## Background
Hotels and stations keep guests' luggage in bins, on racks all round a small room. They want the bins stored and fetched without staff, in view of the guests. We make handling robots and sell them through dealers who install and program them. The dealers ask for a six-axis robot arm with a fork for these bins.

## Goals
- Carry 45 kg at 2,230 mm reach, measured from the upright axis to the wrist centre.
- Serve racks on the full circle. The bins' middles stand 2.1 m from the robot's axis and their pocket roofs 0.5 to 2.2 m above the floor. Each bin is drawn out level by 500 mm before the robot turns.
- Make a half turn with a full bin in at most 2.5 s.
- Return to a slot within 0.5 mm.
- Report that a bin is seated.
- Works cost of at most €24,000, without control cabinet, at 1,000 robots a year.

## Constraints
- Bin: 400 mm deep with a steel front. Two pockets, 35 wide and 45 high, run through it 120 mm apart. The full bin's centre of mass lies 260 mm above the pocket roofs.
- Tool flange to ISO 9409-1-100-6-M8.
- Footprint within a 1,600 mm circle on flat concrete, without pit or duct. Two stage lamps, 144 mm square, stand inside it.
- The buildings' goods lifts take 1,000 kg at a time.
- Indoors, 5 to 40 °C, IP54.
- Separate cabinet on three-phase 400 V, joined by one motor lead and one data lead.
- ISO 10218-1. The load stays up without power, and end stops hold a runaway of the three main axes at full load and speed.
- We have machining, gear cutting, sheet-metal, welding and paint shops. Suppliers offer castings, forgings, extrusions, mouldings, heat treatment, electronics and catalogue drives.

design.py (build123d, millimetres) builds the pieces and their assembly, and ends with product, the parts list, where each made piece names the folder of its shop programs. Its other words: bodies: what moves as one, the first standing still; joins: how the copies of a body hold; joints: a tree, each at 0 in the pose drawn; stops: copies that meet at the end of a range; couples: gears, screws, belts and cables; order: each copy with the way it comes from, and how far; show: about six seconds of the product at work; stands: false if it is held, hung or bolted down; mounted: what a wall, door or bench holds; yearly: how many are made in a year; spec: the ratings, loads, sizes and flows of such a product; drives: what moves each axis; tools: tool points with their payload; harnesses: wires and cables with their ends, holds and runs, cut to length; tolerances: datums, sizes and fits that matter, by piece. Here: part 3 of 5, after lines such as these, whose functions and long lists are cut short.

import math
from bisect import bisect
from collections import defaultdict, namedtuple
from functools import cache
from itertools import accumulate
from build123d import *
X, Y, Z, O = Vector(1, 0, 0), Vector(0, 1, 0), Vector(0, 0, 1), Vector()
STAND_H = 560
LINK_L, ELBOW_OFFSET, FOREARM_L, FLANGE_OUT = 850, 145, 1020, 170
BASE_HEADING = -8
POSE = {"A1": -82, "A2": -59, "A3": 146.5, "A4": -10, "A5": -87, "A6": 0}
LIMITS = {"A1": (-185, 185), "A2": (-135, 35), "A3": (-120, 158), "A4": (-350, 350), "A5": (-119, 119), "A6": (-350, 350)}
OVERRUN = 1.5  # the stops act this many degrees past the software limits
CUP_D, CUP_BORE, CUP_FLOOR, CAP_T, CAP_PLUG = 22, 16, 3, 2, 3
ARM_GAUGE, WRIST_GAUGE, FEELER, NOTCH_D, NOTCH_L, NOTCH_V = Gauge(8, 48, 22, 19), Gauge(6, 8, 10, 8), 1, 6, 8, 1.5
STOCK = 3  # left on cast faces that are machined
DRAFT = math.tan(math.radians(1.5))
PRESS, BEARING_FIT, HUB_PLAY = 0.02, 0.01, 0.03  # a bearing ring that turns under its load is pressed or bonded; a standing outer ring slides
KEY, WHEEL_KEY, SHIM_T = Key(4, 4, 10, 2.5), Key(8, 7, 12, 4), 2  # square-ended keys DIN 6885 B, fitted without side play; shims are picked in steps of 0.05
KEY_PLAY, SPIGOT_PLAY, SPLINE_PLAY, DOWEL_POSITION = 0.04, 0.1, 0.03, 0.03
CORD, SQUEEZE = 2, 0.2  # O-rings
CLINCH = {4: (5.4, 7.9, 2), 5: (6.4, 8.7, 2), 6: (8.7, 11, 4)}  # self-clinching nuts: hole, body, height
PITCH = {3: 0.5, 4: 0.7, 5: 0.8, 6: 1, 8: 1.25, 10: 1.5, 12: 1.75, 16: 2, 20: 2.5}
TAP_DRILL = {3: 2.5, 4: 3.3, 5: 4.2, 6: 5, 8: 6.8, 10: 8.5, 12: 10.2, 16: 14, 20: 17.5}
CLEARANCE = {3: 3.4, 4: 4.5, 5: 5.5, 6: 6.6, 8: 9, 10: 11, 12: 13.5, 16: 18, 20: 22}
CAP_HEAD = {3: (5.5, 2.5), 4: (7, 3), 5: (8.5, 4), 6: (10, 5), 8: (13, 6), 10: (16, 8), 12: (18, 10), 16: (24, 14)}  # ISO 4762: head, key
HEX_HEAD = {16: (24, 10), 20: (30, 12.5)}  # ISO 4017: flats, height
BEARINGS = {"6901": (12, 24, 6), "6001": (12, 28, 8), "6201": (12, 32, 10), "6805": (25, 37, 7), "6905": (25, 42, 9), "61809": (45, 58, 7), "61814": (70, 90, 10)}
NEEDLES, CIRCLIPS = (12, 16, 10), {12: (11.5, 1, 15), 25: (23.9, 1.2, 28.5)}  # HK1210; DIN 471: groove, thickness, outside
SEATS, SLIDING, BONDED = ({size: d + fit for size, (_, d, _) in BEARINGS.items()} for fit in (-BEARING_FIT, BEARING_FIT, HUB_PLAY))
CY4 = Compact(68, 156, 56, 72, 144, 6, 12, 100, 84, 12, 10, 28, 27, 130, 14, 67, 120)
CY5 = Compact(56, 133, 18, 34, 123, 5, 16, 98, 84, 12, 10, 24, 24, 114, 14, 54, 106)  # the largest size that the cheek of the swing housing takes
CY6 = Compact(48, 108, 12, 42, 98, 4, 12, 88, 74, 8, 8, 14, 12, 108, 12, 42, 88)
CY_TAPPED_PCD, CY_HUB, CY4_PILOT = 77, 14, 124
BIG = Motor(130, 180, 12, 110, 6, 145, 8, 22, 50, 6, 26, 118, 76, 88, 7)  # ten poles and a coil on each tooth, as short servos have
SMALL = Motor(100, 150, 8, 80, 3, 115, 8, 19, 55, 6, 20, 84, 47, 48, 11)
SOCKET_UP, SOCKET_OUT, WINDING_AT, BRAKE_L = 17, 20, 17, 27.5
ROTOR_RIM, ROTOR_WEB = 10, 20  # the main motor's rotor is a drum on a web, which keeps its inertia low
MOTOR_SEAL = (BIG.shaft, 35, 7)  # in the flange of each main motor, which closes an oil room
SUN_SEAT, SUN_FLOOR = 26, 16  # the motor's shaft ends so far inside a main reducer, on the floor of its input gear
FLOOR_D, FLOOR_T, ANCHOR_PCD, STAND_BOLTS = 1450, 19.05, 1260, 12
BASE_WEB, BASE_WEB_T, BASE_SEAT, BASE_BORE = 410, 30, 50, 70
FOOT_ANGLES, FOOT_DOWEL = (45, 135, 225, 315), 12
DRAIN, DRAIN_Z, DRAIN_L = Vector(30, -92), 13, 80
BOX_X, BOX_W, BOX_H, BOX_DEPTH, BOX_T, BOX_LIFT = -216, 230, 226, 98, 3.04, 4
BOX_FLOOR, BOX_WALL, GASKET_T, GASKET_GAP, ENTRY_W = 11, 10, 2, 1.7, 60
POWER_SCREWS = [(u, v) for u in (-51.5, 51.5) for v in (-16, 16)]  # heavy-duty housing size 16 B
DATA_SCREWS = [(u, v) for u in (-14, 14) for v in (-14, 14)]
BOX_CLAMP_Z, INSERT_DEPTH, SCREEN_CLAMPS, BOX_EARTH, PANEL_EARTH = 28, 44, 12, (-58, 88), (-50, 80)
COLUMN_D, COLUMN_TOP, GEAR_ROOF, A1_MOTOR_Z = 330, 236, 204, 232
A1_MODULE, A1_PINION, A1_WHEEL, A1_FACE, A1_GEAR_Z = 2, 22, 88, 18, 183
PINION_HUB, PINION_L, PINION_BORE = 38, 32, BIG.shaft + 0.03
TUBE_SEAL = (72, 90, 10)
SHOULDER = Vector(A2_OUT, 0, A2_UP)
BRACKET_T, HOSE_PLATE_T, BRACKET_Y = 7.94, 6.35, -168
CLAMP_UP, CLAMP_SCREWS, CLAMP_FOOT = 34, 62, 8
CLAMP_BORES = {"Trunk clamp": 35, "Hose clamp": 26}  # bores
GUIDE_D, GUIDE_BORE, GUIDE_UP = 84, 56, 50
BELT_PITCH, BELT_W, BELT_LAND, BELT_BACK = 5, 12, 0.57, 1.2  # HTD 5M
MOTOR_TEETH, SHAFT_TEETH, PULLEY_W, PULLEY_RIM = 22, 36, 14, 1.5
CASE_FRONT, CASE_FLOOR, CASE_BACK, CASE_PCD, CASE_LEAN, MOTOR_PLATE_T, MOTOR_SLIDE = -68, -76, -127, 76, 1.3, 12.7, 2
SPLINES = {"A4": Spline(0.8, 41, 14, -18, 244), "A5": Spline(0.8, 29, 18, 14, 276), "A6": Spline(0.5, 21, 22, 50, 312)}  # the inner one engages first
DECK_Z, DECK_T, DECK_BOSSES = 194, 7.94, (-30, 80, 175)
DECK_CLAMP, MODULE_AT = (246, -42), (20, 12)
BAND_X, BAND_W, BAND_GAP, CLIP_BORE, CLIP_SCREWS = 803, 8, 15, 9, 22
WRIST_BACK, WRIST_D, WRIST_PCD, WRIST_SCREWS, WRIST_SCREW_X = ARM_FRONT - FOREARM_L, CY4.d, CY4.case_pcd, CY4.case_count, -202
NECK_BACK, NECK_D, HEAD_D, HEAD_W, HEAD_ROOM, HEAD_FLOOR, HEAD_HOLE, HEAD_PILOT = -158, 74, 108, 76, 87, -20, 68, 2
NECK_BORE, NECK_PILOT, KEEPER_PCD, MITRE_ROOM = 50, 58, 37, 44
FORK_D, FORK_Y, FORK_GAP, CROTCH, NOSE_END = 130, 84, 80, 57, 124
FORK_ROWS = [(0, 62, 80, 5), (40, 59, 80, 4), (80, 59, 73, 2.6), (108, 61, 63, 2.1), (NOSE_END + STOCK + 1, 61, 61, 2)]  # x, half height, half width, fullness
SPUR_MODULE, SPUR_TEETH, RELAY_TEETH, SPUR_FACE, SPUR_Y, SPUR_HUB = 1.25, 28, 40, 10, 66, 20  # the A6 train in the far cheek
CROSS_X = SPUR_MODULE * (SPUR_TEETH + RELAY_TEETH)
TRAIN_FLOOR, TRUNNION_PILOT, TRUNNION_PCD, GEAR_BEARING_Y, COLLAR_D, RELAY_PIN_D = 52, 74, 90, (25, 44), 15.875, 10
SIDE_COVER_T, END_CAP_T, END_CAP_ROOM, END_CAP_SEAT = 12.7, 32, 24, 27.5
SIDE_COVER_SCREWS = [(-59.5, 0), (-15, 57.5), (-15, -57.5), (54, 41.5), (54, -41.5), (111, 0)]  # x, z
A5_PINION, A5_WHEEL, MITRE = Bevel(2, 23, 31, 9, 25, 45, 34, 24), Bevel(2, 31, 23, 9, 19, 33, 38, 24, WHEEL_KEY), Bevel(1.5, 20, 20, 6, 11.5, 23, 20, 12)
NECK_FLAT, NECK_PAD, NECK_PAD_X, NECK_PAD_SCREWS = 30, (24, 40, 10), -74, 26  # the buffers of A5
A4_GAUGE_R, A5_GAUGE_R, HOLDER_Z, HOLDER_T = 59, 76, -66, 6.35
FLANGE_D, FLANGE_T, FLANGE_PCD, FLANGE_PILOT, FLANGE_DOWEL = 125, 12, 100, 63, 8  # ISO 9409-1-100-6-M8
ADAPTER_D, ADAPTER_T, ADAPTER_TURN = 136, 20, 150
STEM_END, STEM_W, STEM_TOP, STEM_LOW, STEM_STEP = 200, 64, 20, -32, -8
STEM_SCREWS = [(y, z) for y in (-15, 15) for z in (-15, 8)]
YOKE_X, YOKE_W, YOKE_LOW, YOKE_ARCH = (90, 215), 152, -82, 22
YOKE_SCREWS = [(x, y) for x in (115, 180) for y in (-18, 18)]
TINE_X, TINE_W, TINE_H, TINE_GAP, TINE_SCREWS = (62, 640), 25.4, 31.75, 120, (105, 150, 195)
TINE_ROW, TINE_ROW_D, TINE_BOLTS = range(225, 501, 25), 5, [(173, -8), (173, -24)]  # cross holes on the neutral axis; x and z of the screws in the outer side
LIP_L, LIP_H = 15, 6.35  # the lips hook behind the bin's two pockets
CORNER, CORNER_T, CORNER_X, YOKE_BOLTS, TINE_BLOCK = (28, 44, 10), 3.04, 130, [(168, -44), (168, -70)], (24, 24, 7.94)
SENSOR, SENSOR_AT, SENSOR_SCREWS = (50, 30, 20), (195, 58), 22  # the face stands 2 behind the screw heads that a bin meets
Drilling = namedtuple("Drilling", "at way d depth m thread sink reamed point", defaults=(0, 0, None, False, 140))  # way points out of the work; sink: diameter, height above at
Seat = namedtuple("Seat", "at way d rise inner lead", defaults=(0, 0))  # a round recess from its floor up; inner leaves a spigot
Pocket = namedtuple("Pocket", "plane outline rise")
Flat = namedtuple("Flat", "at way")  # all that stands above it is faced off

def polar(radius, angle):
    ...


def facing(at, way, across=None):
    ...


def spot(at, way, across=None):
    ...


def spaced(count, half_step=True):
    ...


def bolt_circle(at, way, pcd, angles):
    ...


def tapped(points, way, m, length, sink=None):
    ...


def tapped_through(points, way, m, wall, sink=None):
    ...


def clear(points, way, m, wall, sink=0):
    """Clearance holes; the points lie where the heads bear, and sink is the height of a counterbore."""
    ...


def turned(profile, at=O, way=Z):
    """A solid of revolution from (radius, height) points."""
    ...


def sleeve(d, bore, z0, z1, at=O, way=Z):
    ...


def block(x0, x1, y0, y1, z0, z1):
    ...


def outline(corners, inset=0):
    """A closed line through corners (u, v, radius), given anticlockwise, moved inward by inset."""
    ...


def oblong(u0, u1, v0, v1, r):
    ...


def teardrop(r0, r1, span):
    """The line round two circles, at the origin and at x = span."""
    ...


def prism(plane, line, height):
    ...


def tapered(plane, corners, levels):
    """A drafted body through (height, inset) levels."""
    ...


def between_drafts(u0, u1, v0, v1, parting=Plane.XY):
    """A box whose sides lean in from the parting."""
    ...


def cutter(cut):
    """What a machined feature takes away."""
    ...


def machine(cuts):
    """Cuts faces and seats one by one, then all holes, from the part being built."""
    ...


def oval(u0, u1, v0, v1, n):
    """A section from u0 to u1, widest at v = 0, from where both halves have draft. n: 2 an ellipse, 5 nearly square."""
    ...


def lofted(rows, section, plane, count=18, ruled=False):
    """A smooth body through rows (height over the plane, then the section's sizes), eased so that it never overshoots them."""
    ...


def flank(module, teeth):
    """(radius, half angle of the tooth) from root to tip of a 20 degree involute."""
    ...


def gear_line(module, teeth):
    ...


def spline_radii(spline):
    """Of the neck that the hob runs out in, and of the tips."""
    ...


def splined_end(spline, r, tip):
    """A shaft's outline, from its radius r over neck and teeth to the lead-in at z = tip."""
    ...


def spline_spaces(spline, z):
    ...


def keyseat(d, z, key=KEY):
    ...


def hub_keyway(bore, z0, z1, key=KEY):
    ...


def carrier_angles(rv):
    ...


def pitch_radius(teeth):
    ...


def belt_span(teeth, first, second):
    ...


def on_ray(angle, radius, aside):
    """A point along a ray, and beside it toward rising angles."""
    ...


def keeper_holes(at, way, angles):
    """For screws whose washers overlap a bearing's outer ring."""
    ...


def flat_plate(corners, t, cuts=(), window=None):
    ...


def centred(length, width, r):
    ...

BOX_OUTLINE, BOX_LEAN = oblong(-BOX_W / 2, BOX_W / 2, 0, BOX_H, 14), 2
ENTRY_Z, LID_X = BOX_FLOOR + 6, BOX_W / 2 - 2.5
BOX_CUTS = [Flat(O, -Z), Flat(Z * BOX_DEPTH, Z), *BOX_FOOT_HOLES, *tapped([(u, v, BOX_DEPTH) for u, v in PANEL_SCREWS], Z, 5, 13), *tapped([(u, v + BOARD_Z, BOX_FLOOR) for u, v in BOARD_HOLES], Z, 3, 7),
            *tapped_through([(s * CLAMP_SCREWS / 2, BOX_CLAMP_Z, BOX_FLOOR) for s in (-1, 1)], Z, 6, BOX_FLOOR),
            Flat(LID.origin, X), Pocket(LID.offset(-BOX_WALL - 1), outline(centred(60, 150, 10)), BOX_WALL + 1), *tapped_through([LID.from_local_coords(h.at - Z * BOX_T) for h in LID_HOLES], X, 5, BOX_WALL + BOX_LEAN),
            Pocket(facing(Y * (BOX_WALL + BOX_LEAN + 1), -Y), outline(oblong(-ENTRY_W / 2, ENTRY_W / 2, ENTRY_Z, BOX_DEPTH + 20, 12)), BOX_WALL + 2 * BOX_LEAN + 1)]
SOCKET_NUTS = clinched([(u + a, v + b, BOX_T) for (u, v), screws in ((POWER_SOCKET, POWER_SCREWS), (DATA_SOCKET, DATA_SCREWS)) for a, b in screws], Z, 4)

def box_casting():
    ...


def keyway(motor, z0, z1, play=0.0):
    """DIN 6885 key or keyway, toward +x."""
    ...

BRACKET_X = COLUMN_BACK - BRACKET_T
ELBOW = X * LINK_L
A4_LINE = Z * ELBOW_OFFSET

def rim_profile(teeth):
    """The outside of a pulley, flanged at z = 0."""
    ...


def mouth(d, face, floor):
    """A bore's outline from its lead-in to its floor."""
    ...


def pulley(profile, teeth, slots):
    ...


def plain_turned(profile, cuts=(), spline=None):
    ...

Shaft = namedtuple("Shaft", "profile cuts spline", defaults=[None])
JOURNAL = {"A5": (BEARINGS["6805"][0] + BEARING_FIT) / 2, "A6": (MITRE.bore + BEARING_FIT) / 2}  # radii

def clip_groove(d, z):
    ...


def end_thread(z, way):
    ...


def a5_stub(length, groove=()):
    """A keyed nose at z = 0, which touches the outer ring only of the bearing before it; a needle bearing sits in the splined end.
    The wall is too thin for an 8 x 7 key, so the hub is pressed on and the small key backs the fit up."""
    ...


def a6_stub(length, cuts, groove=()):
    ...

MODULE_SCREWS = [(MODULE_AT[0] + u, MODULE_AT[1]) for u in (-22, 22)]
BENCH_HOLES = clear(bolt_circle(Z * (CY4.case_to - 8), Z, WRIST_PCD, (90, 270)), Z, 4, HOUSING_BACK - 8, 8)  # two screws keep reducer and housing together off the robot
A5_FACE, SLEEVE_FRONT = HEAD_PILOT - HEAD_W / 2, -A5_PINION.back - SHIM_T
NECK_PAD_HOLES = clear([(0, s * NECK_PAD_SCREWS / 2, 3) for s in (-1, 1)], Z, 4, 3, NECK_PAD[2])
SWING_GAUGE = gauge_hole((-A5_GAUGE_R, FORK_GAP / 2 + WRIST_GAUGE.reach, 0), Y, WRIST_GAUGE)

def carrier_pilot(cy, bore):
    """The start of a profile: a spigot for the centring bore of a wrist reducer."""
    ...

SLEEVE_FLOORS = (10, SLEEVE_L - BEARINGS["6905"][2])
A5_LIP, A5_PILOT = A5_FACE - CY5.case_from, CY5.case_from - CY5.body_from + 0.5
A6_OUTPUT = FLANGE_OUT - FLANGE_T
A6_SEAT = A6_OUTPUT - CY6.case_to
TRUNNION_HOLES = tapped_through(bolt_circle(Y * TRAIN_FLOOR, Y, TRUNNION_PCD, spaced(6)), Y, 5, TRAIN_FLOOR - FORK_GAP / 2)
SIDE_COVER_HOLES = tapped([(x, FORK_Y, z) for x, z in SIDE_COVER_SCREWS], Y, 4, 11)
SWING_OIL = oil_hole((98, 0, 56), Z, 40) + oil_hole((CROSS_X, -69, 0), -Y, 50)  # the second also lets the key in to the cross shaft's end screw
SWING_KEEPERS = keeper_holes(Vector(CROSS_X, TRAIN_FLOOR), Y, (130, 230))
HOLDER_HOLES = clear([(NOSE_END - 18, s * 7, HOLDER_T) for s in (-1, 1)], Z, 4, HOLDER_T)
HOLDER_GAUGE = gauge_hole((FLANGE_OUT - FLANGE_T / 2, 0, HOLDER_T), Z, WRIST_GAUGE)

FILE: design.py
SWING_CUTS = [Flat(Y * FORK_Y, Y), Pocket(facing(Y * TRAIN_FLOOR, Y), teardrop(54, 21, CROSS_X), FORK_Y - TRAIN_FLOOR), Seat(Y * (FORK_GAP / 2 - 1), Y, TRUNNION_PILOT, TRAIN_FLOOR - FORK_GAP / 2 + 1, lead=0.5),
              Seat(Vector(CROSS_X, GEAR_BEARING_Y[0] - 0.1), Y, SLIDING["6001"], TRAIN_FLOOR - GEAR_BEARING_Y[0] + 0.1), Seat(Vector(CROSS_X, 15), Y, 24, GEAR_BEARING_Y[0] - 15), *TRUNNION_HOLES, *SIDE_COVER_HOLES,
              Seat(Y * A5_LIP, -Y, CY5.d + 3, 2 * STOCK), Seat(Y * (A5_LIP + A5_PILOT), -Y, CY5.body_d + HUB_PLAY, A5_PILOT, lead=0.5), Seat(-Y * (FORK_GAP / 2 - 1), -Y, CY5.carrier_d + 2, 12),
              *[h for p in bolt_circle(Y * A5_LIP, -Y, CY5.case_pcd, spaced(CY5.case_count)) for h in (tapped([p], -Y, CY5.case_m, 13) if p.X > CROTCH else tapped_through([p], -Y, CY5.case_m, -A5_LIP - FORK_GAP / 2))],
              Flat(X * NOSE_END, X), Seat(X * A6_SEAT, X, CY6.d, NOSE_END - A6_SEAT, lead=0.5), Seat(X * (A6_SEAT - 8), X, CY6.carrier_d + 2, 8), Seat(X * (CROSS_X - 19), X, MITRE_ROOM, A6_SEAT - CROSS_X + 11),
              *tapped(bolt_circle(X * A6_SEAT, X, CY6.case_pcd, spaced(CY6.case_count)), X, CY6.case_m, 12), *SWING_OIL, *SWING_KEEPERS,
              *SWING_GAUGE, Flat(Z * HOLDER_Z, -Z), *tapped([(h.at.X, h.at.Y, HOLDER_Z) for h in HOLDER_HOLES], -Z, 4, 12)]


def crotch_x(z):
    """The crotch's slopes meet the neck's buffers flat, just past the limits of A5."""
    lean = math.radians(180 - LIMITS["A5"][1] - OVERRUN)
    return max(CROTCH, (NECK_FLAT + NECK_PAD[2] + abs(z) * math.cos(lean)) / math.sin(lean))


@cache
def swing_casting():
    r, far, g = FORK_D / 2, FORK_Y + STOCK + 0.5, FORK_GAP / 2
    slot = [(z, oblong(-90, crotch_x(z), -g - abs(z) * DRAFT, g + abs(z) * DRAFT, 4)) for z in (-80, -21, 0, 21, 80)]
    with BuildPart() as part:
        add(sleeve(FORK_D, 0, -g, far + 2, O, Y))
        add(sleeve(CY5.d, 0, A5_LIP - 2 * STOCK, 4 - g, O, Y))  # the cheek that carries the A5 reducer
        add(lofted(FORK_ROWS, lambda high, half, n: oval(-half, half, -high, high, n), Plane.YZ, 10))
        add(prism(facing(Y * 45, Y), teardrop(r - 0.5, 31, CROSS_X), 50))  # room of the spur train
        add(tapered(Plane.XY, oblong(-A5_GAUGE_R - 7, -58, g - 2, g + WRIST_GAUGE.reach - 0.2, 2), [(-8, 0.3), (0, 0), (8, 0.3)]))  # ear for the gauge of A5
        add(tapered(Plane.XY, oblong(NOSE_END - 26, NOSE_END - 2, -13, 13, 4), [(HOLDER_Z - 2, 0), (-54, -1)]))  # pad for that of A6
        add(between_drafts(-FORK_D, NOSE_END + STOCK + 0.5, -far, far), mode=Mode.INTERSECT)
        add(Solid.make_loft([Plane.XY.offset(z) * outline(corners) for z, corners in slot], ruled=True), mode=Mode.SUBTRACT)
    return part.part


def swing_cores():
    eye = TRUNNION_PILOT / 2 - STOCK
    seat, lip = CY5.d / 2 + STOCK, CY5.carrier_d / 2 - 2
    ears = turned([(0, -130), (seat, -130), (seat, A5_LIP - STOCK - 1.5), (lip, A5_LIP - STOCK), (lip, -30), (eye, 30), (eye, TRAIN_FLOOR + STOCK), (50, TRAIN_FLOOR + 7), (50, 130), (0, 130)], O, Y)
    seat, lip, room = CY6.d / 2 - 6, CY6.carrier_d / 2 - 2, MITRE_ROOM / 2 - STOCK
    nose = turned([(0, CROSS_X - 16), (room, CROSS_X - 12), (room, A6_SEAT - 5), (lip, A6_SEAT), (seat, A6_SEAT + 4), (seat, 200), (0, 200)], O, X)
    return [core & between_drafts(-100, 185, -125, 120) for core in (ears, nose)]


def make_swing_housing():
    with BuildPart() as part:
        add(swing_casting())
        add(swing_cores(), mode=Mode.SUBTRACT)
        machine(SWING_CUTS)
    return part.part


# Trunnion, end cap and side cover are built about z, which lies along A5 and points outward.
TRUNNION_TOP = TRAIN_FLOOR + 8
TRUNNION_PROFILE = [(12, 22), (18, 22), (18, 27), (34.5, 27), (35, 28), (35, HEAD_W / 2), (TRUNNION_PILOT / 2 - 0.5, HEAD_W / 2), (TRUNNION_PILOT / 2 - 0.02, HEAD_W / 2 + 0.5), (TRUNNION_PILOT / 2 - 0.02, TRAIN_FLOOR),
                    (52.5, TRAIN_FLOOR), (52.5, TRUNNION_TOP), (25.5, TRUNNION_TOP), (25.5, TRAIN_FLOOR), *mouth(SLIDING["6001"], TRAIN_FLOOR, GEAR_BEARING_Y[0] - 0.1), (12, GEAR_BEARING_Y[0] - 0.1)]
TRUNNION_SCREWS, TRUNNION_KEEPERS = clear(bolt_circle(Z * TRUNNION_TOP, Z, TRUNNION_PCD, spaced(6)), Z, 5, 8), keeper_holes(Z * TRAIN_FLOOR, Z, (90, 270))

TRUNNION_CUTS = [*TRUNNION_SCREWS, *TRUNNION_KEEPERS, Drilling(Vector(CROSS_X / 2, 0, TRUNNION_TOP), Z, RELAY_PIN_D, 10, reamed=True)]
# The end cap's screws also clamp the A5 reducer, and are tightened to 7.5 Nm. Its rim keeps the full diameter up to their seats
END_CAP_PROFILE = [(0, END_CAP_ROOM), *mouth(CY5.body_d + SPIGOT_PLAY, 0, END_CAP_ROOM)[::-1], (CY5.d / 2 - 0.5, 0), (CY5.d / 2, 0.5), (CY5.d / 2, END_CAP_SEAT - 0.5),
                   (FORK_D / 2 - 2, END_CAP_T - 1.5), (FORK_D / 2 - 6, END_CAP_T), (0, END_CAP_T)]
END_CAP_CUTS = clear(bolt_circle(Z * END_CAP_SEAT, Z, CY5.case_pcd, spaced(CY5.case_count)), Z, CY5.case_m, END_CAP_SEAT, END_CAP_T - END_CAP_SEAT)
SIDE_COVER_CUTS = clear([(x, z, 7) for x, z in SIDE_COVER_SCREWS], Z, 4, 7, SIDE_COVER_T - 7)
SIDE_COVER_EDGE = 4

# Each gear is keyed, and stands on a shim that sets its mesh. An end screw draws it home: the shaft stops short of the gear's face.
SHAFT_END, SPUR_TOP, SPUR_FOOT, MITRE_KEY = MITRE.front + 0.5, SPUR_Y + SPUR_FACE, TRAIN_FLOOR + SHIM_T, MITRE.back - KEY.length / 2 - 0.2
COLLAR, RELAY_Y = (GEAR_BEARING_Y[0] + BEARINGS["6001"][2], GEAR_BEARING_Y[1]), SPUR_TOP - BEARINGS["6001"][2]
PINION_NOSE = A5_PINION.front + BEARINGS["6901"][2]
PINION_CLIPS = {"A5": -NECK_BACK - SLEEVE_FLOORS[0] + BEARINGS["6805"][2] + 0.1, "A6": PINION_NOSE}  # behind the wrist centre
PINION_SHAFTS = {"A5": a5_stub(SPLINES["A5"].front - PINION_NOSE, clip_groove(25, PINION_CLIPS["A5"] - PINION_NOSE)),
                 "A6": a6_stub(SPLINES["A6"].front - SHAFT_END, [keyseat(MITRE.bore, MITRE_KEY - SHAFT_END), *end_thread(0, -Z)], clip_groove(12, PINION_CLIPS["A6"] - SHAFT_END))}


def collared(first, start, collar):
    r, top = JOURNAL["A6"], SPUR_TOP - 0.5
    return [(0, start), (first - 0.5, start), (first, start + 0.5), (first, collar[0]), (COLLAR_D / 2, collar[0]), (COLLAR_D / 2, collar[1]), (r, collar[1]), (r, top - 0.5), (r - 0.5, top), (0, top)]


GEAR_SHAFT = Shaft(collared(JOURNAL["A6"], SHAFT_END, COLLAR), [keyseat(MITRE.bore, MITRE_KEY), keyseat(MITRE.bore, SPUR_Y), *end_thread(SHAFT_END, -Z), *end_thread(SPUR_TOP - 0.5, Z)])
RELAY_PIN = Shaft(collared((RELAY_PIN_D + 1.5 * PRESS) / 2, TRAIN_FLOOR + 0.2, (TRUNNION_TOP, RELAY_Y)), end_thread(SPUR_TOP - 0.5, Z))
SPUR_TIP, RELAY_TIP, SPUR_BORE = SPUR_MODULE * (SPUR_TEETH / 2 + 1), SPUR_MODULE * (RELAY_TEETH / 2 + 1), MITRE.bore + HUB_PLAY
SPUR_PROFILE = [*mouth(SPUR_BORE, SPUR_FOOT, SPUR_TOP)[::-1], (SPUR_HUB / 2, SPUR_FOOT), (SPUR_HUB / 2, SPUR_Y), (SPUR_TIP, SPUR_Y), (SPUR_TIP, SPUR_TOP)]
RELAY_PROFILE = [(12, SPUR_Y), (RELAY_TIP, SPUR_Y), (RELAY_TIP, SPUR_TOP), *mouth(SEATS["6001"], SPUR_TOP, RELAY_Y), (12, RELAY_Y)]
FLANGE_PROFILE = [*carrier_pilot(CY6, 20), (FLANGE_D / 2 - 1, 0), (FLANGE_D / 2, 1), (FLANGE_D / 2, FLANGE_T - 1), (FLANGE_D / 2 - 1, FLANGE_T),
                  (FLANGE_PILOT / 2 + 0.5, FLANGE_T), (FLANGE_PILOT / 2, FLANGE_T - 0.5), (FLANGE_PILOT / 2, FLANGE_T - 6), (10, FLANGE_T - 6)]
FLANGE_HOLES = clear(bolt_circle(Z * (FLANGE_T - 5.5), Z, CY_TAPPED_PCD, spaced(CY6.carrier_count, False)), Z, 5, FLANGE_T - 5.5, 5.5)
FLANGE_NOTCH = [Drilling(Vector(0, HOLDER_Z - HOLDER_T + WRIST_GAUGE.reach + FEELER + 0.5, FLANGE_T / 2), -Y, NOTCH_D, NOTCH_L + 1, reamed=True)]
FLANGE_CUTS = [*FLANGE_NOTCH, *tapped_through(bolt_circle(Z * FLANGE_T, Z, FLANGE_PCD, spaced(6, False)), Z, 8, FLANGE_T), *FLANGE_HOLES,
               Drilling(Vector(0, FLANGE_PCD / 2, FLANGE_T), Z, FLANGE_DOWEL, FLANGE_T + 3, reamed=True)]


def make_trunnion():
    return plain_turned(TRUNNION_PROFILE, TRUNNION_CUTS)


def make_end_cap():
    return plain_turned(END_CAP_PROFILE, END_CAP_CUTS)


def side_cover_line():
    return teardrop(FORK_D / 2, 31, CROSS_X)


def make_side_cover():
    with BuildPart() as part:
        add(prism(Plane.XY, side_cover_line(), SIDE_COVER_T))
        fillet(part.edges().group_by(Axis.Z)[-1], SIDE_COVER_EDGE)
        machine(SIDE_COVER_CUTS)
    return part.part


def make_gear_shaft():
    return plain_turned(*GEAR_SHAFT)


def make_relay_pin():
    return plain_turned(*RELAY_PIN)


def make_a5_pinion_shaft():
    return plain_turned(*PINION_SHAFTS["A5"])


def make_a6_pinion_shaft():
    return plain_turned(*PINION_SHAFTS["A6"])


def make_spur_gear():
    with BuildPart() as part:
        add(prism(Plane.XY.offset(SPUR_Y), gear_line(SPUR_MODULE, SPUR_TEETH), SPUR_FACE))
        add(sleeve(SPUR_HUB, 0, SPUR_FOOT, SPUR_Y))
        machine([Seat(Z * SPUR_TOP, -Z, SPUR_BORE, SPUR_TOP - SPUR_FOOT, lead=0.3)])
        add(hub_keyway(MITRE.bore, SPUR_FOOT, SPUR_TOP), mode=Mode.SUBTRACT)
    return part.part


def make_relay_gear():
    with BuildPart() as part:
        add(prism(Plane.XY.offset(SPUR_Y), gear_line(SPUR_MODULE, RELAY_TEETH), SPUR_FACE))
        machine([Seat(Z * RELAY_Y, Z, SEATS["6001"], SPUR_TOP - RELAY_Y, lead=0.3), Seat(Z * SPUR_Y, Z, 2 * RELAY_PROFILE[0][0], SPUR_FACE)])
    return part.part


def make_gauge_holder():
    return flat_plate(oblong(NOSE_END - 26, FLANGE_OUT - 0.5, -13, 13, 4), HOLDER_T, HOLDER_HOLES + HOLDER_GAUGE)


NOTCH_PROFILE = [(0, -NOTCH_L), (NOTCH_D / 2 - 0.2, -NOTCH_L), (NOTCH_D / 2 + 0.012, 1 - NOTCH_L), (NOTCH_D / 2 + 0.012, 0), (0, 0)]


def make_zero_notch():
    """A hardened pin; its vee runs along y."""
    with BuildPart() as part:
        add(turned(NOTCH_PROFILE))
        with BuildSketch(Plane.XZ):
            Polygon((0, -NOTCH_V), (2 * NOTCH_V, NOTCH_V), (-2 * NOTCH_V, NOTCH_V), align=None)
        extrude(amount=NOTCH_D, both=True, mode=Mode.SUBTRACT)
    return part.part


def make_tool_flange():
    return plain_turned(FLANGE_PROFILE, FLANGE_CUTS)


# ================================================================ fork
ADAPTER_PROFILE = [(0, -5), (FLANGE_PILOT / 2 - 0.5, -5), (FLANGE_PILOT / 2 - 0.02, -4.5), (FLANGE_PILOT / 2 - 0.02, 0), (ADAPTER_D / 2 - 1, 0), (ADAPTER_D / 2, 1),
                   (ADAPTER_D / 2, ADAPTER_T - 2), (ADAPTER_D / 2 - 2, ADAPTER_T), (0, ADAPTER_T)]
ADAPTER_HOLES = clear(bolt_circle(Z * (ADAPTER_T - 1), Z, FLANGE_PCD, [a - ADAPTER_TURN for a in spaced(6, False)]), Z, 8, ADAPTER_T, 1)
ADAPTER_STEM_HOLES = clear([Vector(y, z, 5).rotate(Axis.Z, -ADAPTER_TURN) for y, z in STEM_SCREWS], -Z, 8, ADAPTER_T - 5, 10)
TOOL_CLIP = Vector(ADAPTER_D / 2 - 2, 0, ADAPTER_T / 2)
ADAPTER_DOWEL = Vector(polar(FLANGE_PCD / 2, 90 - ADAPTER_TURN))
ADAPTER_CUTS = [*ADAPTER_HOLES, *ADAPTER_STEM_HOLES, Drilling(ADAPTER_DOWEL, -Z, FLANGE_DOWEL, 11, reamed=True),
                Flat(TOOL_CLIP, X), *tapped([TOOL_CLIP + Y * (s * CLIP_SCREWS / 2) for s in (-1, 1)], X, 4, 8)]
STEM_HOLES = clear([(x, y, STEM_STEP - 9) for x, y in YOKE_SCREWS], Z, 8, STEM_STEP - 9 - STEM_LOW, 9)
STEM_CUTS = [Pocket(Plane.XY.offset(STEM_STEP), outline(oblong(55, STEM_END + 20, -STEM_W, STEM_W, 10)), STEM_TOP - STEM_STEP), *STEM_HOLES,
             *tapped([(ADAPTER_T, y, z) for y, z in STEM_SCREWS], -X, 8, 18)]
SENSOR_HOLES = tapped([(SENSOR_AT[0] + u * SENSOR_SCREWS / 2, s * SENSOR_AT[1], STEM_LOW) for s in (-1, 1) for u in (-1, 1)], Z, 4, 12)
CORNER_HOLES = clear([(CORNER[2] / 2 - CORNER[0], CORNER[2] / 2, CORNER_T), (-CORNER[2] / 2, CORNER[1] - CORNER[2] / 2, CORNER_T)], Z, 4, CORNER_T)
CORNER_SEATS = [facing((CORNER_X, -YOKE_W / 2, YOKE_LOW + 3), -Y), facing((CORNER_X - CORNER[0], YOKE_W / 2, YOKE_LOW + 3), Y, -X), *[facing((YOKE_X[1], s * TINE_GAP / 2 + CORNER[0] / 2, YOKE_LOW + 3), X) for s in (-1, 1)]]
YOKE_BOLT_HOLES = [tapped([(x, s * YOKE_W / 2, z) for x, z in YOKE_BOLTS], Y * s, 5, 12) for s in (-1, 1)]
YOKE_CUTS = [*tapped([(x, y, STEM_LOW) for x, y in YOKE_SCREWS], Z, 8, 18), *SENSOR_HOLES,
             Pocket(facing(Z * (YOKE_LOW + YOKE_ARCH), -Z), outline(oblong(YOKE_X[0] - 20, YOKE_X[1] + 20, -44, 44, 10)), YOKE_ARCH),
             *tapped([(x, s * TINE_GAP / 2, YOKE_LOW) for s in (-1, 1) for x in TINE_SCREWS], -Z, 8, 21), *sum(YOKE_BOLT_HOLES, []),
             *[h for seat in CORNER_SEATS for h in tapped([seat.from_local_coords(c.at - Z * CORNER_T) for c in CORNER_HOLES], seat.z_dir, 4, 8.2)]]
TINE_HOLES = clear([(x, 0, 9 - TINE_H) for x in TINE_SCREWS], -Z, 8, TINE_H - 9, 9)
BLOCK_AT, BLOCK_HOLE = Vector(TINE_X[0] + TINE_BLOCK[0] / 2 + 2, 0, -TINE_H / 2), clear([Z * TINE_BLOCK[2]], Z, 5, TINE_BLOCK[2])
TINE_CUTS = [Pocket(Plane.XY, outline(oblong(TINE_X[0] - 12, TINE_X[1] - LIP_L, -22, 22, 9)), LIP_H), *TINE_HOLES,
             *tapped_through([(x, TINE_W / 2, z) for x, z in ((BLOCK_AT.X, BLOCK_AT.Z), *TINE_BOLTS)], Y, 5, TINE_W),
             *[Drilling(Vector(x, TINE_W / 2, -TINE_H / 2), Y, TINE_ROW_D, TINE_W + 1) for x in TINE_ROW]]
TINE_BEVEL = 20


def make_tool_adapter():
    return plain_turned(ADAPTER_PROFILE, ADAPTER_CUTS)


def make_tool_stem():
    with BuildPart() as part:
        add(block(ADAPTER_T, STEM_END, -STEM_W / 2, STEM_W / 2, STEM_LOW, STEM_TOP))
        machine(STEM_CUTS)
    return part.part


def make_tine_yoke():
    with BuildPart() as part:
        add(block(*YOKE_X, -YOKE_W / 2, YOKE_W / 2, YOKE_LOW, STEM_LOW))
        machine(YOKE_CUTS)
    return part.part


def make_corner_plate():
    foot, height, w = CORNER
    return flat_plate([(0, 0, 2), (0, height, 2), (-w, height, 2), (-w, w, 2), (-foot, w, 2), (-foot, 0, 2)], CORNER_T, CORNER_HOLES)


def make_tine_block():
    return flat_plate(centred(*TINE_BLOCK[:2], 2), TINE_BLOCK[2], BLOCK_HOLE)


def make_tine():
    root, tip = TINE_X
    with BuildPart() as part:
        with BuildSketch(Plane.XZ):
            Polygon((root, LIP_H), (root, -TINE_H), (tip - (TINE_H + LIP_H) * math.tan(math.radians(TINE_BEVEL)), -TINE_H), (tip, LIP_H), align=None)
        extrude(amount=TINE_W / 2, both=True)
        machine(TINE_CUTS)
    return part.part


# ================================================================ bought parts
def solid_part(plus, minus=()):
    with BuildPart() as part:
        add(plus)
        if minus:
            add(minus, mode=Mode.SUBTRACT)
    return part.part


def hexagon(flats, z0, z1):
    return prism(Plane.XY.offset(z0), Wire.make_polygon([polar(flats / math.sqrt(3), a) for a in spaced(6, False)]), z1 - z0)


def shank(m, length):
    return [(0, -length), (m / 2 - 0.4, -length), (m / 2, 0.4 - length), (m / 2, 0)]


def make_screw(m, length):
    head, key = CAP_HEAD[m]
    return solid_part(turned([*shank(m, length), (head / 2, 0), (head / 2, 0.9 * m), (head / 2 - 0.09 * m, m), (0, m)]), [hexagon(key, 0.45 * m, m)])


def make_bolt(m, length):
    return solid_part([turned([*shank(m, length), (0, 0)]), hexagon(HEX_HEAD[m][0], 0, HEX_HEAD[m][1])])


def make_set_screw(m, length):
    return solid_part(turned([*shank(m, length), (0, 0)]), [hexagon(m / 2, -m / 2, 0)])


def make_ring(d, bore, width):
    return solid_part(sleeve(d, bore, 0, width))


def lip_seal(shaft, d, width, z=0):
    """Its lip is drawn free."""
    r = shaft / 2
    return solid_part(turned([(r + 0.5, z), (d / 2, z), (d / 2, z + width), (r + 0.5, z + width), (r - 1, z + 5), (r - 1, z + 4), (r + 0.5, z + 1)]))


def make_o_ring(bore):
    return solid_part(Solid.make_torus((bore + CORD) / 2, CORD / 2))


def make_clinch_nut(m):
    hole, d, height = CLINCH[m]
    return solid_part([sleeve(hole, m, -0.9, 0), sleeve(d, m, 0, height)])


def make_key(key):
    return solid_part(block(-key.length / 2, key.length / 2, -key.w / 2, key.w / 2, 0, key.h))


def make_shaft_clip(d):  # without its lugs
    groove, t, outside = CIRCLIPS[d]
    return solid_part(sleeve(outside, groove, 0, t), [block(0, outside, -1, 1, 0, t)])


def make_needle_cup():
    bore, d, w = NEEDLES
    return solid_part(sleeve(d, bore + 1, 0, w), [sleeve(d - 1, 0, 0.5, w - 0.5)])


def make_needles():  # drawn as one ring
    bore, d, w = NEEDLES
    return solid_part(sleeve(d - 1, bore + 0.04, 0.6, w - 0.6))


PULLEY_HUB = 35
PULLEY_HOLES = [h for a in (120, 240) for h in tapped_through([(*polar(PULLEY_HUB / 2, a), -5)], Vector(polar(1, a)), 6, 8)]


def make_motor_pulley():
    bore = (SMALL.shaft + HUB_PLAY) / 2
    return pulley([(bore, -10), (PULLEY_HUB / 2, -10), (PULLEY_HUB / 2, 0), *rim_profile(MOTOR_TEETH), (bore, PULLEY_W)], MOTOR_TEETH, [keyway(SMALL, -10, PULLEY_W, KEY_PLAY), *map(cutter, PULLEY_HOLES)])


def make_earth_stud(length):
    return solid_part([turned([*shank(6, length), (3, 12), (0, 12)]), hexagon(10, 0, 3)])


def make_earth_nut():
    return solid_part(hexagon(10, 0, 5.2), [sleeve(6, 0, 0, 5.2)])


def make_anchor():  # only what stands above the concrete, with washer and nut
    return solid_part([sleeve(16, 0, -FLOOR_T, 26), sleeve(30, 0, 0, 3), hexagon(24, 3, 17)])


def make_standoff(m, length):
    return solid_part([hexagon(CAP_HEAD[m][0], 0, length), turned([*shank(m, m + 3), (0, 0)])], [sleeve(m, 0, length - 2 * m, length)])


RING_GRAMS = {"6001": 11, "6201": 18, "6805": 11, "6905": 21, "61809": 20, "61814": 70}  # the balls of these bearings are drawn as a rib of the inner ring


def make_bearing_ring(size, outer):
    bore, d, w = BEARINGS[size]
    split = bore + 0.32 * (d - bore)
    race = bore + 0.75 * (d - bore) if size in RING_GRAMS else split
    if outer:
        return solid_part(sleeve(d, split + 0.2, 0, w), [sleeve(race + 0.06, 0, 0.3 * w - 0.03, 0.7 * w + 0.03)])
    return solid_part([sleeve(split, bore, 0, w), sleeve(race, bore, 0.3 * w, 0.7 * w)])


def motor_sockets(motor):
    """Mouth and way out of the power socket and the resolver socket."""
    side = -motor.side / 2 - SOCKET_UP
    if motor is BIG:
        return [(Vector(SOCKET_OUT, side, motor.length - back), X) for back in (56, 20)]
    return [(Vector(s * 14, side, motor.length - 22 - SOCKET_OUT), -Z) for s in (-1, 1)]


SHAFT_THREAD = tapped([Z * -BIG.shaft_l], -Z, 8, 19)  # DIN 332 D
DRAW_HOLE = clear([Z * -(BIG.shaft_l + SUN_FLOOR)], -Z, 8, SUN_FLOOR)


@cache
def servo(motor):
    """A brushless servo motor with brake and resolver; its flange is at z = 0 and its shaft points to -z."""
    h, end, room, seat = motor.side / 2, motor.length, motor.stator, 2.2 * motor.shaft
    front, back = WINDING_AT + motor.coil, WINDING_AT + motor.coil + motor.stack
    wall, flute = back + motor.coil + 3, motor.pcd / 2 / math.sqrt(2) - CAP_HEAD[motor.m][0] / 2 - 2 - MOTOR_SLIDE * (motor is SMALL)
    quarter = [(h, flute, 2), (flute, flute, 5), (flute, h, 2)]
    fluted = [(*on_ray(a, u, v), r) for a in spaced(4, False) for u, v, r in quarter]
    with BuildPart() as housing:
        add(prism(Plane.XY, outline(oblong(-h, h, -h, h, 0.3 * h)), motor.flange))
        add(prism(Plane.XY, outline(fluted), end))
        add(turned([(0, -motor.pilot), (motor.spigot / 2 - 0.5, -motor.pilot), (motor.spigot / 2, 0.5 - motor.pilot), (motor.spigot / 2, 0), (0, 0)]))
        add(turned([(0, end), (0.8 * h, end), (0.74 * h, end + 4), (0.3 * h, end + 5), (0.27 * h, end + 14), (0, end + 14)]))  # cap over the release square
        for at, way in motor_sockets(motor):
            knee = at - way * SOCKET_OUT
            add([sleeve(motor.plug + 2, 0, -motor.plug / 2 - 1, SOCKET_UP + 1, knee, Y), sleeve(motor.plug - 3, 0, 0, SOCKET_OUT, knee, way)])
        add(turned([(0, -motor.pilot), (motor.shaft / 2 + 0.5, -motor.pilot), (motor.shaft / 2 + 0.5, 4), (seat / 2, 4), (seat / 2, 14), (room / 2, 14), (room / 2, wall), (seat / 2, wall),
                    (seat / 2, wall + 10), (room / 2, wall + 10), (room / 2, end - 4), (0, end - 4)]), mode=Mode.SUBTRACT)
        machine(motor_holes(motor) + [Seat(Z * (MOTOR_SEAL[2] - motor.pilot), -Z, *MOTOR_SEAL[1:])] * (motor is BIG))
    recess, brake_end = (motor.stack - ROTOR_WEB) / 2, wall + 10 + BRAKE_L
    hollows = [*map(cutter, SHAFT_THREAD), *[sleeve(motor.rotor - 2 * ROTOR_RIM, motor.shaft, z, z + recess) for z in (front, back - recess)]] if motor is BIG else []
    return {"housing": housing.part,
            "stator": solid_part([sleeve(room, motor.rotor + 1.5, front, back), sleeve(room - 10, motor.rotor + 8, WINDING_AT, back + motor.coil)]),
            "rotor": solid_part([sleeve(motor.shaft, 0, -motor.shaft_l, end - 7), sleeve(motor.rotor, 0, front, back), keyway(motor, 2 - motor.shaft_l, -8)], hollows),
            "front bearing": solid_part(sleeve(seat, motor.shaft + 0.06, 4, 14)),
            "rear bearing": solid_part(sleeve(seat, motor.shaft + 0.06, wall, wall + 10)),
            "brake": solid_part(sleeve(room - 8, motor.shaft + 1, wall + 10, brake_end)),
            "resolver": solid_part(sleeve(52, motor.shaft + 1, brake_end + 3, end - 4))}


def motor_holes(motor):
    return clear(bolt_circle(Z * motor.flange, Z, motor.pcd, spaced(4)), Z, motor.m, motor.flange)


def rv_case_holes(rv):
    return clear(bolt_circle(Z * rv.flange_from, -Z, rv.case_pcd, spaced(rv.case_count, False)), -Z, rv.case_m, rv.flange_to - rv.flange_from)


def rv_carrier_holes(rv):
    return [h._replace(depth=h.thread + 1) for h in tapped(bolt_circle(O, -Z, rv.carrier_pcd, carrier_angles(rv)), -Z, rv.carrier_m, 2 * rv.carrier_m - 2)]


def make_circlip():
    """DIN 471, 72 x 2.5: it keeps the centre gear of the hollow reducer on its tube."""
    low = A1_GEAR_Z + A1_FACE + 0.1 - BASE_SEAT
    return solid_part(sleeve(81, 69, low, low + 2.5))


@cache
def main_reducer(rv):
    """A two-stage cycloidal reducer with its own main bearings; the carrier's face is at z = 0."""
    # Lobes, pins and planet teeth are not drawn
    c, hold = rv.carrier_d / 2, rv.length - 14
    room, front, back = c + 8, round(0.32 * rv.length), hold - 14
    crank_r = (room + rv.sun_d / 2 - 1) / 2
    cranks, posts = (bolt_circle(O, Z, 2 * crank_r, spaced(3, half)) for half in (True, False))
    post_d, journal, disc_t, bore = 0.4 * c, 0.24 * c, (back - front) / 2 - 1, rv.bore / 2
    eye, spigot = bore or rv.sun_d / 2 + 0.05, (rv.body_d - SPIGOT_PLAY) / 2
    case = turned([(room, 6), (rv.body_d / 2 - 1, 6), (rv.body_d / 2, 7), (rv.body_d / 2, rv.flange_from), (rv.flange_d / 2, rv.flange_from), (rv.flange_d / 2, rv.flange_to),
                   (spigot, rv.flange_to), (spigot, rv.length - 1), (spigot - 1, rv.length), (room, rv.length),
                   (room, back + 2), (c + 1, back + 2), (c + 1, front - 1), (room, front - 1)])
    carrier = [turned([(bore, 0), (c - 1, 0), (c, 1), (c, 13), (c - 9, 13), (c - 9, front), (bore, front)]), sleeve(2 * c - 18, 2 * eye, back, hold), *[sleeve(post_d, 0, front, back, p) for p in posts]]
    if rv.bore:
        carrier.append(sleeve(TUBE_SEAL[0], rv.bore, 1, GEAR_ROOF + TUBE_SEAL[2] - 1 - BASE_SEAT) - make_circlip())  # cable tube
        top = A1_GEAR_Z - BASE_SEAT
        sun = solid_part([sleeve(rv.sun_d, 0, hold + 0.1, top), prism(Plane.XY.offset(top), gear_line(A1_MODULE, A1_WHEEL), A1_FACE)], [sleeve(TUBE_SEAL[0] + 0.1, 0, hold, top + A1_FACE)])
    else:
        seat = rv.length - SUN_SEAT
        sun = solid_part(sleeve(rv.sun_d, CLEARANCE[8], seat - SUN_FLOOR, rv.length + 8), [sleeve(PINION_BORE, 0, seat, rv.length + 8), keyway(BIG, seat, rv.length + 8, KEY_PLAY)])
    windows = [sleeve(journal + 10, 0, 0, rv.length, p) for p in cranks] + [sleeve(post_d + 6, 0, 0, rv.length, p) for p in posts] + [sleeve(2 * eye + 14, 0, 0, rv.length)]
    return {"case": solid_part(case, [cutter(h) for h in rv_case_holes(rv)]),
            "carrier": solid_part(carrier, [*[cutter(h) for h in rv_carrier_holes(rv)], *[sleeve(journal, 0, front - 8, hold, p) for p in cranks], *[sleeve(6, 0, 0, front, DRAIN)] * bool(rv.bore)]),
            "seal": lip_seal(rv.carrier_d, 2 * room, 6, 6),
            "front bearing": solid_part(sleeve(2 * room, 2 * c - 17.94, 13.03, front - 1)),
            "rear bearing": solid_part(sleeve(2 * room, 2 * c - 17.94, back + 2, hold)),
            "front disc": solid_part(sleeve(2 * c - 3, 0, front + 0.5, front + 0.5 + disc_t, X * 1.5), windows),
            "rear disc": solid_part(sleeve(2 * c - 3, 0, back - 0.5 - disc_t, back - 0.5, X * -1.5), windows),
            "crank": solid_part([sleeve(d, 0, z0, z1, X * crank_r) for d, z0, z1 in ((journal, front - 8, hold + 3), (journal + 10, front + 0.5, back - 0.5), (2 * crank_r - rv.sun_d - 2, hold + 2, hold + 12))]),
            "input gear": sun}


def cy_case_holes(cy, at_front=False):
    z, way = (cy.case_from, -Z) if at_front else (cy.case_to, Z)
    return clear(bolt_circle(Z * z, way, cy.case_pcd, spaced(cy.case_count)), way, cy.case_m, cy.case_to - cy.case_from)


def cy_carrier_holes(cy):
    return clear(bolt_circle(Z * (cy.length - cy.sink), Z, cy.carrier_pcd, spaced(cy.carrier_count)), Z, 6, cy.length - cy.sink, cy.sink)


CY_TAPPED = tapped(bolt_circle(O, -Z, CY_TAPPED_PCD, spaced(CY6.carrier_count, False)), -Z, 5, 11)


CY_GEARS = {CY5: (A5_WHEEL, Z * A5_FACE, Z), CY6: (MITRE, Z * (A6_OUTPUT - CROSS_X), -Z)}  # the gear on its input, that gear's apex and axis


def input_keyseat(cy):
    gear, apex, way = CY_GEARS[cy]
    return keyseat(gear.bore, (apex + way * (gear.back - gear.key.length / 2 - 0.2)).Z, gear.key)


def input_shaft(cy):
    """What stands out of a wrist reducer's eccentric: a splined tube for A4, else a shoulder and a keyed seat for the gear."""
    if cy is CY4:
        spline, tip = SPLINES["A4"], SPLINES["A4"].front + NECK_BACK
        tube = turned([(cy.bore / 2, tip), (cy.bore / 2, cy.length - 3), (spline_radii(spline)[0], cy.length - 3), *splined_end(spline, 0, tip)[2:]])
        return [tube - spline_spaces(spline, tip - spline.length)], []
    gear, apex, way = CY_GEARS[cy]
    return [sleeve(gear.bore + BEARING_FIT, 0, gear.front + 0.5, gear.back + SHIM_T, apex, way), sleeve(gear.bore + 6, 0, gear.back + SHIM_T, gear.back + 6, apex, way)], [input_keyseat(cy), *input_thread(cy)]


def input_thread(cy):
    return {CY5: end_thread(A5_FACE + A5_WHEEL.front + 0.5, -Z), CY6: end_thread(A6_OUTPUT - CROSS_X - SHAFT_END, Z)}.get(cy, [])


@cache
def wrist_reducer(cy):
    """A sealed one-stage cycloidal reducer on crossed rollers; the carrier's face is at z = 0."""
    c, hub, bore = cy.carrier_d / 2, cy.bore + CY_HUB, cy.bore * (cy is CY4)
    low, high = ((cy.body_from + cy.body_to + s * cy.discs) / 2 for s in (-1, 1))
    posts = [sleeve(11, 0, low, high, h.at - Z * h.at.Z) for h in cy_carrier_holes(cy)]
    windows = [sleeve(13, 0, 0, cy.length, h.at - Z * h.at.Z) for h in cy_carrier_holes(cy)]
    shaft, thread = input_shaft(cy)
    case = [sleeve(cy.body_d, cy.race + 0.08, cy.body_from, cy.body_to), sleeve(cy.d, CY4_PILOT if cy is CY4 else cy.race + 2, cy.case_from, cy.case_to), sleeve(cy.body_d - 2, cy.race - 2, low + 0.04, high - 0.04)]
    carrier = [sleeve(d, hub + 0.08, z0, z1) for d, z0, z1 in ((2 * c, 0, low), (cy.race, cy.body_from + 0.5, low), (cy.race, high, cy.body_to - 0.5), (2 * c, high, cy.length))]
    return {"case": solid_part(case, [cutter(h) for h in cy_case_holes(cy) + BENCH_HOLES * (cy is CY4)]),
            "carrier": solid_part([*carrier, *posts], [cutter(h) for h in cy_carrier_holes(cy) + CY_TAPPED * (cy is CY6)]),
            "discs": solid_part(sleeve(cy.race - 4.5, hub + 8.2, low, high), windows),
            "eccentric": solid_part([sleeve(hub, bore, 2, cy.length - 2), sleeve(hub + 8, bore, low + 0.04, high - 0.04), *shaft], [cutter(h) for h in thread])}


def make_bevel(gear, bearing=None):
    """A straight bevel gear with the apex of its cone at the origin."""
    r, h = gear.module * gear.teeth / 2, gear.module * gear.mate / 2
    cone, slant = math.atan2(r, h), math.hypot(r, h)
    back_r, toe = r / math.cos(cone), 1 - gear.face / slant
    heel = lambda up: (r + up * math.cos(cone), h - up * math.sin(cone))
    side = [(heel(v - back_r), half / math.cos(cone)) for v, half in flank(gear.module, gear.teeth / math.cos(cone))]
    rays = [Vector(*polar(u / z, a + s * math.degrees(half)), 1) for a in spaced(gear.teeth, False) for s in (-1, 1) for (u, z), half in side[::-s]]
    (tip_r, tip_z), (root_r, root_z) = heel(0.98 * gear.module), heel(-1.3 * gear.module)
    teeth = Solid.make_loft([Wire.make_polygon([p * z for p in rays]) for z in (tip_z * toe - 1, root_z + 1)], ruled=True)
    blank = turned([(0, root_z * toe), (root_r * toe, root_z * toe), (tip_r * toe, tip_z * toe), (tip_r, tip_z), (root_r, root_z), (0, root_z)])
    if bearing:
        bores = [sleeve(gear.bore - PRESS, 0, 0, gear.back), sleeve(SEATS[bearing], 0, 0, PINION_NOSE), hub_keyway(gear.bore, PINION_NOSE, gear.back)]
    else:
        bores = [sleeve(gear.bore + HUB_PLAY, 0, 0, gear.back), hub_keyway(gear.bore, 0, gear.back, gear.key)]
    return solid_part([teeth & blank, sleeve(gear.hub, 0, root_z - 1, gear.back), sleeve(gear.bore + 5, 0, gear.front, root_z)], bores)


def make_belt(teeth, first, second):  # drawn without its teeth
    span, edge = belt_span(teeth, first, second), Plane.XY.offset((PULLEY_W + PULLEY_RIM - BELT_W) / 2)
    outer, inner = (prism(edge, teardrop(pitch_radius(first) + d, pitch_radius(second) + d, span), BELT_W) for d in (BELT_BACK, -BELT_LAND))
    return solid_part(outer, [inner])


CLAMP_HOLES = clear([(0, s * CLAMP_SCREWS / 2, CLAMP_FOOT) for s in (-1, 1)], Z, 6, CLAMP_FOOT)
CLIP_FOOT_HOLES = clear([(0, s * CLIP_SCREWS / 2, 4) for s in (-1, 1)], Z, 4, 4)
GUIDE_THREAD = tapped([O], -Z, 8, 13)
SENSOR_FOOT_HOLES = clear([(s * SENSOR_SCREWS / 2, 0, SENSOR[2]) for s in (-1, 1)], Z, 4, SENSOR[2])
MODULE_HOLES = clear([(x - MODULE_AT[0], 0, 22) for x, _ in MODULE_SCREWS], Z, 4, 22)


def make_hose_clamp(bore):
    return solid_part([prism(Plane.XY, outline(oblong(-12, 12, -39, 39, 6)), CLAMP_FOOT), block(-12, 12, -15, 15, 0, CLAMP_UP - 10), sleeve(bore + 10, 0, -12, 12, Z * CLAMP_UP, X)],
                      [sleeve(bore, 0, -13, 13, Z * CLAMP_UP, X), *map(cutter, CLAMP_HOLES)])


def make_cable_clip(up):
    return solid_part([prism(Plane.XY, outline(oblong(-6, 6, -16, 16, 3)), 4), block(-6, 6, -6, 6, 0, up), sleeve(CLIP_BORE + 5, 0, -6, 6, Z * up, X)],
                      [sleeve(CLIP_BORE, 0, -7, 7, Z * up, X), *map(cutter, CLIP_FOOT_HOLES)])


def make_hose_guide():
    r, b = GUIDE_D / 2, GUIDE_BORE / 2
    ring = turned([(b, -12), (b + 5, -22), (r - 3, -22), (r, -18), (r, -9), (r - 2, -8), (r - 2, 8), (r, 9), (r, 18), (r - 3, 22), (b + 5, 22), (b, 12)], Z * GUIDE_UP, X)
    return solid_part([ring, sleeve(34, 0, 0, 20), *[block(-7, 7, s * (r + 1) - 7, s * (r + 1) + 7, GUIDE_UP - 10, GUIDE_UP + 10) for s in (-1, 1)]], [cutter(GUIDE_THREAD[0])])


def make_strap():
    bands = [sleeve(WRIST_D + 3, WRIST_D, -BAND_W / 2, BAND_W / 2, X * (s * BAND_GAP / 2), X) for s in (-1, 1)]
    return solid_part([*bands, block(-BAND_GAP / 2 - 3, BAND_GAP / 2 + 3, -12, 12, WRIST_D / 2 + 0.5, WRIST_D / 2 + 10).rotate(Axis.X, 42)])


SADDLE_UP = 102


def make_saddle():
    return solid_part(prism(facing(X * -20, X), outline(oblong(-20, 20, 70, SADDLE_UP + 14, 8)), 40), [sleeve(WRIST_D + 3, 0, -21, 21, O, X), sleeve(CLIP_BORE, 0, -21, 21, Z * SADDLE_UP, X)])


def make_sensor():
    length, width, height = SENSOR
    return solid_part([prism(Plane.XY, outline(oblong(-length / 2, length / 2, -width / 2, width / 2, 3)), height), sleeve(8, 0, 0, 6, (-length / 2, 0, height / 2), -X)], [*map(cutter, SENSOR_FOOT_HOLES)])


MODULE_SOCKETS = [Vector(44, y, 13) for y in (-22, -6, 22)]


def make_input_module():
    return solid_part([prism(Plane.XY, outline(oblong(-36, 36, -34, 34, 4)), 22), *[sleeve(d, 0, -9, 0, p, X) for p, d in zip(MODULE_SOCKETS, (8, 8, 12))]], [*map(cutter, MODULE_HOLES)])

def socket_holes(screws):
    return clear([(u, v, 4) for u, v in screws], Z, 4, 4)


def make_power_socket():
    return solid_part([prism(Plane.XY, outline(oblong(-56.5, 56.5, -21.5, 21.5, 4)), 4), prism(Plane.XY, outline(oblong(-46.5, 46.5, -21.5, 21.5, 4)), 24)],
                      [*map(cutter, socket_holes(POWER_SCREWS)), make_power_insert()])


def make_power_insert():
    return solid_part(block(-42, 42, -17, 17, -INSERT_DEPTH, 20))


def make_screen_frame():
    """It sits on the insert's earth terminals, and has a row of spring clamps for the cables' screens."""
    fingers = [block(x - 0.5, x + 0.5, -34, -26, -12, -6) for x in (7 * (k - SCREEN_CLAMPS / 2) for k in range(SCREEN_CLAMPS + 1))]
    return solid_part([prism(Plane.XY.offset(-7), outline(oblong(-45, 45, -36, 20, 2)), 1.5), *fingers], [make_power_insert()])


def make_power_plug():
    return solid_part([tapered(Plane.XY, oblong(-46.5, 46.5, -21.5, 21.5, 7), [(24, 0), (68, 2), (72, 5)]), sleeve(30, 0, 15, 48, Z * 50, -Y)])


def make_data_socket():
    return solid_part([prism(Plane.XY, outline(oblong(-19, 19, -19, 19, 4)), 4), sleeve(22.5, 0, -14, 22)], [*map(cutter, socket_holes(DATA_SCREWS))])


def make_data_plug():
    return solid_part([sleeve(28, 0, 10, 64), sleeve(22, 0, 0, 48, Z * 50, -Y)], [sleeve(22.5, 0, 10, 22)])


def make_oil_plug():
    return solid_part(turned([*shank(10, 8), (7, 0), (7, 3), (0, 3)]), [hexagon(5, -2, 3)])


def make_gauge(gauge):  # its sprung feeler is drawn at rest and as one with the cartridge
    m, reach, d, h = gauge
    barrel = [(TAP_DRILL[m] / 2 - 0.1, -reach), (TAP_DRILL[m] / 2 - 0.1, -8)] * (reach > 8)
    return solid_part(turned([(0, -reach - FEELER), (FEELER, -reach), *barrel, (m / 2, -8), (m / 2, 1), (d / 2, 1), (d / 2, 0.85 * h), (0.4 * d, h), (0, h)]))


def make_wrist_buffer():
    return flat_plate(centred(*NECK_PAD[:2], 2), NECK_PAD[2], NECK_PAD_HOLES)


def make_stop_buffer():
    return solid_part(turned([*shank(CUP_BORE + 0.05, CAP_PLUG), (CUP_D / 2, 0), (CUP_D / 2, CAP_T - 1), (CUP_D / 2 - 1, CAP_T), (0, CAP_T)]))


def make_dowel(d, length):
    return solid_part(turned([(0, 0), (d / 2 - 0.5, 0), (d / 2, 0.5), (d / 2, length - 0.5), (d / 2 - 0.5, length), (0, length)]))


def make_diamond_pin():
    """Relieved along x, toward the round dowel."""
    return solid_part([sleeve(FOOT_DOWEL + PRESS, 0, 0, 15), sleeve(FOOT_DOWEL, 0, 0, 30)], [block(x, x + 3, -6, 6, 16, 30) for x in (-7, 4)])


def make_cable_entry():
    """Its lips reach over both faces of the wall."""
    plane = facing(Y * (BOX_WALL + BOX_LEAN + 2), -Y)
    body = prism(plane, outline(oblong(-ENTRY_W / 2 - 3, ENTRY_W / 2 + 3, ENTRY_Z - 3, BOX_DEPTH + 20, 15)), BOX_WALL + BOX_LEAN + 5.5) & block(-50, 50, -5, 30, 0, BOX_DEPTH)
    return solid_part(body, [box_casting() - cutter(BOX_CUTS[-1]), sleeve(CLAMP_BORES["Trunk clamp"], 0, -5, 30, Z * (BOX_FLOOR + CLAMP_UP), Y)])


def make_lamp():
    """A small moving-head stage lamp."""
    arms = [prism(facing((0, s * 62 - 8, 0), Y), outline(oblong(-30, 30, -245, -85, 26)), 16) for s in (-1, 1)]
    head = turned([(0, 135), (32, 138), (52, 165), (58, 215), (58, 290), (53, 298), (48, 298), (48, 292), (0, 292)])
    return solid_part([tapered(Plane.XY, oblong(-72, 72, -72, 72, 28), [(0, 0), (55, 0), (68, 10)]), sleeve(70, 0, 60, 90), block(-26, 26, -62, 62, 84, 108), *arms, head])


STAND = Rot(0, 0, BASE_HEADING)
BASE = STAND * Pos(0, 0, STAND_H)
COLUMN = BASE * Rot(0, 0, POSE["A1"])
LINK = COLUMN * Pos(SHOULDER) * Rot(0, POSE["A2"], 0)
ARM = LINK * Pos(ELBOW) * Rot(0, POSE["A3"], 0)
WRIST = ARM * Pos(FOREARM_L, 0, ELBOW_OFFSET) * Rot(POSE["A4"], 0, 0)
SWING = WRIST * Rot(0, POSE["A5"], 0)
FLANGE = SWING * Pos(FLANGE_OUT, 0, 0) * Rot(POSE["A6"], 0, 0)
BOX = BASE * spot((BOX_X, 0, BOX_LIFT), -X, -Y)
PANEL = BOX * spot(Z * (BOX_DEPTH + GASKET_GAP + BOX_T), -Z, -X)
BRACKET = COLUMN * spot(X * BRACKET_X, X)
HOSE_PLATE = COLUMN * spot(Y * BRACKET_Y, -Y)
BAND = ARM * Pos(A4_LINE + X * BAND_X)
DECK = ARM * Pos(0, 0, DECK_Z)
ON_DECK = DECK * Pos(0, 0, DECK_T)
HERE = Location()


def point(frame, *p):
    return [round(v, 3) for v in (frame * Pos(*p)).position]


def heading(frame, way):
    return [round(v, 6) for v in (frame * Pos(way)).position - frame.position]


# ================================================================ pieces
ORANGE, BLACK = "#e2661c paint", "black paint"
PIECES, PLACES, BODIES, JOINS = {}, defaultdict(list), defaultdict(list), []


def made(material, finish, *names):
    PIECES.update({n: {"folder": n.lower().replace(" ", "_"), "material": material, "finish": finish} for n in names})


def bought(name, sold_as, material=None, finish=None, grams=None, holes=(), **more):
    threads = [{"male": False, "d": h.m, "pitch": PITCH[h.m], "from": list(h.at), "to": list(h.at - h.way * h.thread)} for h in holes] + more.pop("threads", [])
    PIECES[name] = {k: v for k, v in {"bought": sold_as, "material": material, "finish": finish, "grams": grams, "threads": threads, **more}.items() if v}


def stud(m, length):
    return [{"male": True, "d": m, "pitch": PITCH[m], "from": [0, 0, 0], "to": [0, 0, -length]}]


made("mild steel S235", "#2b2b2d paint", "Floor plate")
made("mild steel S235", ORANGE, "Foot ring", "Top plate")
made("mild steel S235", BLACK, "Drum", "Hatch cover", "Connector panel", "Box lid", "Loop hanger", "Hose bracket", "Hose plate", "Gauge holder")
made("mild steel S235", "zinc steel", "Floor pad", "Board screen")
made("structural steel S355", BLACK, "Stop cover")
made("alloy steel 42CrMo4", "blackened steel", "Stop slider")
made("aluminium 6063-T6", "black anodised aluminium", "A1 crush cup", "A2 crush cup", "A3 crush cup")
made("phosphor bronze", "bronze", "A5 guide ring", "A6 guide ring")
made("acetal (POM)", "white plastic", "Tube guide")
made("tool steel O1", "bright steel", "Zero notch")
made("rubber EPDM", "black rubber", "Box gasket")
made("ductile iron", BLACK, "Base")
made("ductile iron", ORANGE, "Column", "Link arm", "Wrist neck")
made("aluminium A356", ORANGE, "Arm housing", "Belt case", "Swing housing")
made("aluminium A356", BLACK, "Connector box")
made("aluminium 6061-T6", ORANGE, "Wrist housing", "End cap", "Side cover", "Motor plate")
made("aluminium 6061-T6", BLACK, "Tool adapter", "Tine yoke", "Tine", "Elbow deck")
made("aluminium 6061-T6", "#55565a paint", "Tool stem")
made("alloy steel 42CrMo4", "bright steel", "A4 pulley", "A5 pulley", "A6 pulley")
made("aluminium 6061-T6", "aluminium", "Neck sleeve", "Corner plate", "Tine block")
made("steel C45", "bright steel", "Gear shaft", "Relay pin", "Trunnion", "Bearing spacer")
made("alloy steel 42CrMo4", "bright steel", "A4 shaft", "A5 shaft", "A6 shaft", "A5 pulley shaft", "A5 pinion shaft")
made("mild steel S235", ORANGE, "Belt cover", "Mouth bracket")
made("alloy steel 42CrMo4", "blackened steel", "Tool flange")
made("case-hardening steel 16MnCr5", "bright steel", "A1 pinion", "Spur gear", "Relay gear", "A6 pulley shaft", "A6 pinion shaft")
made("ABS", "black plastic", "Elbow cover")
made("FR4", "green", "Resolver board")
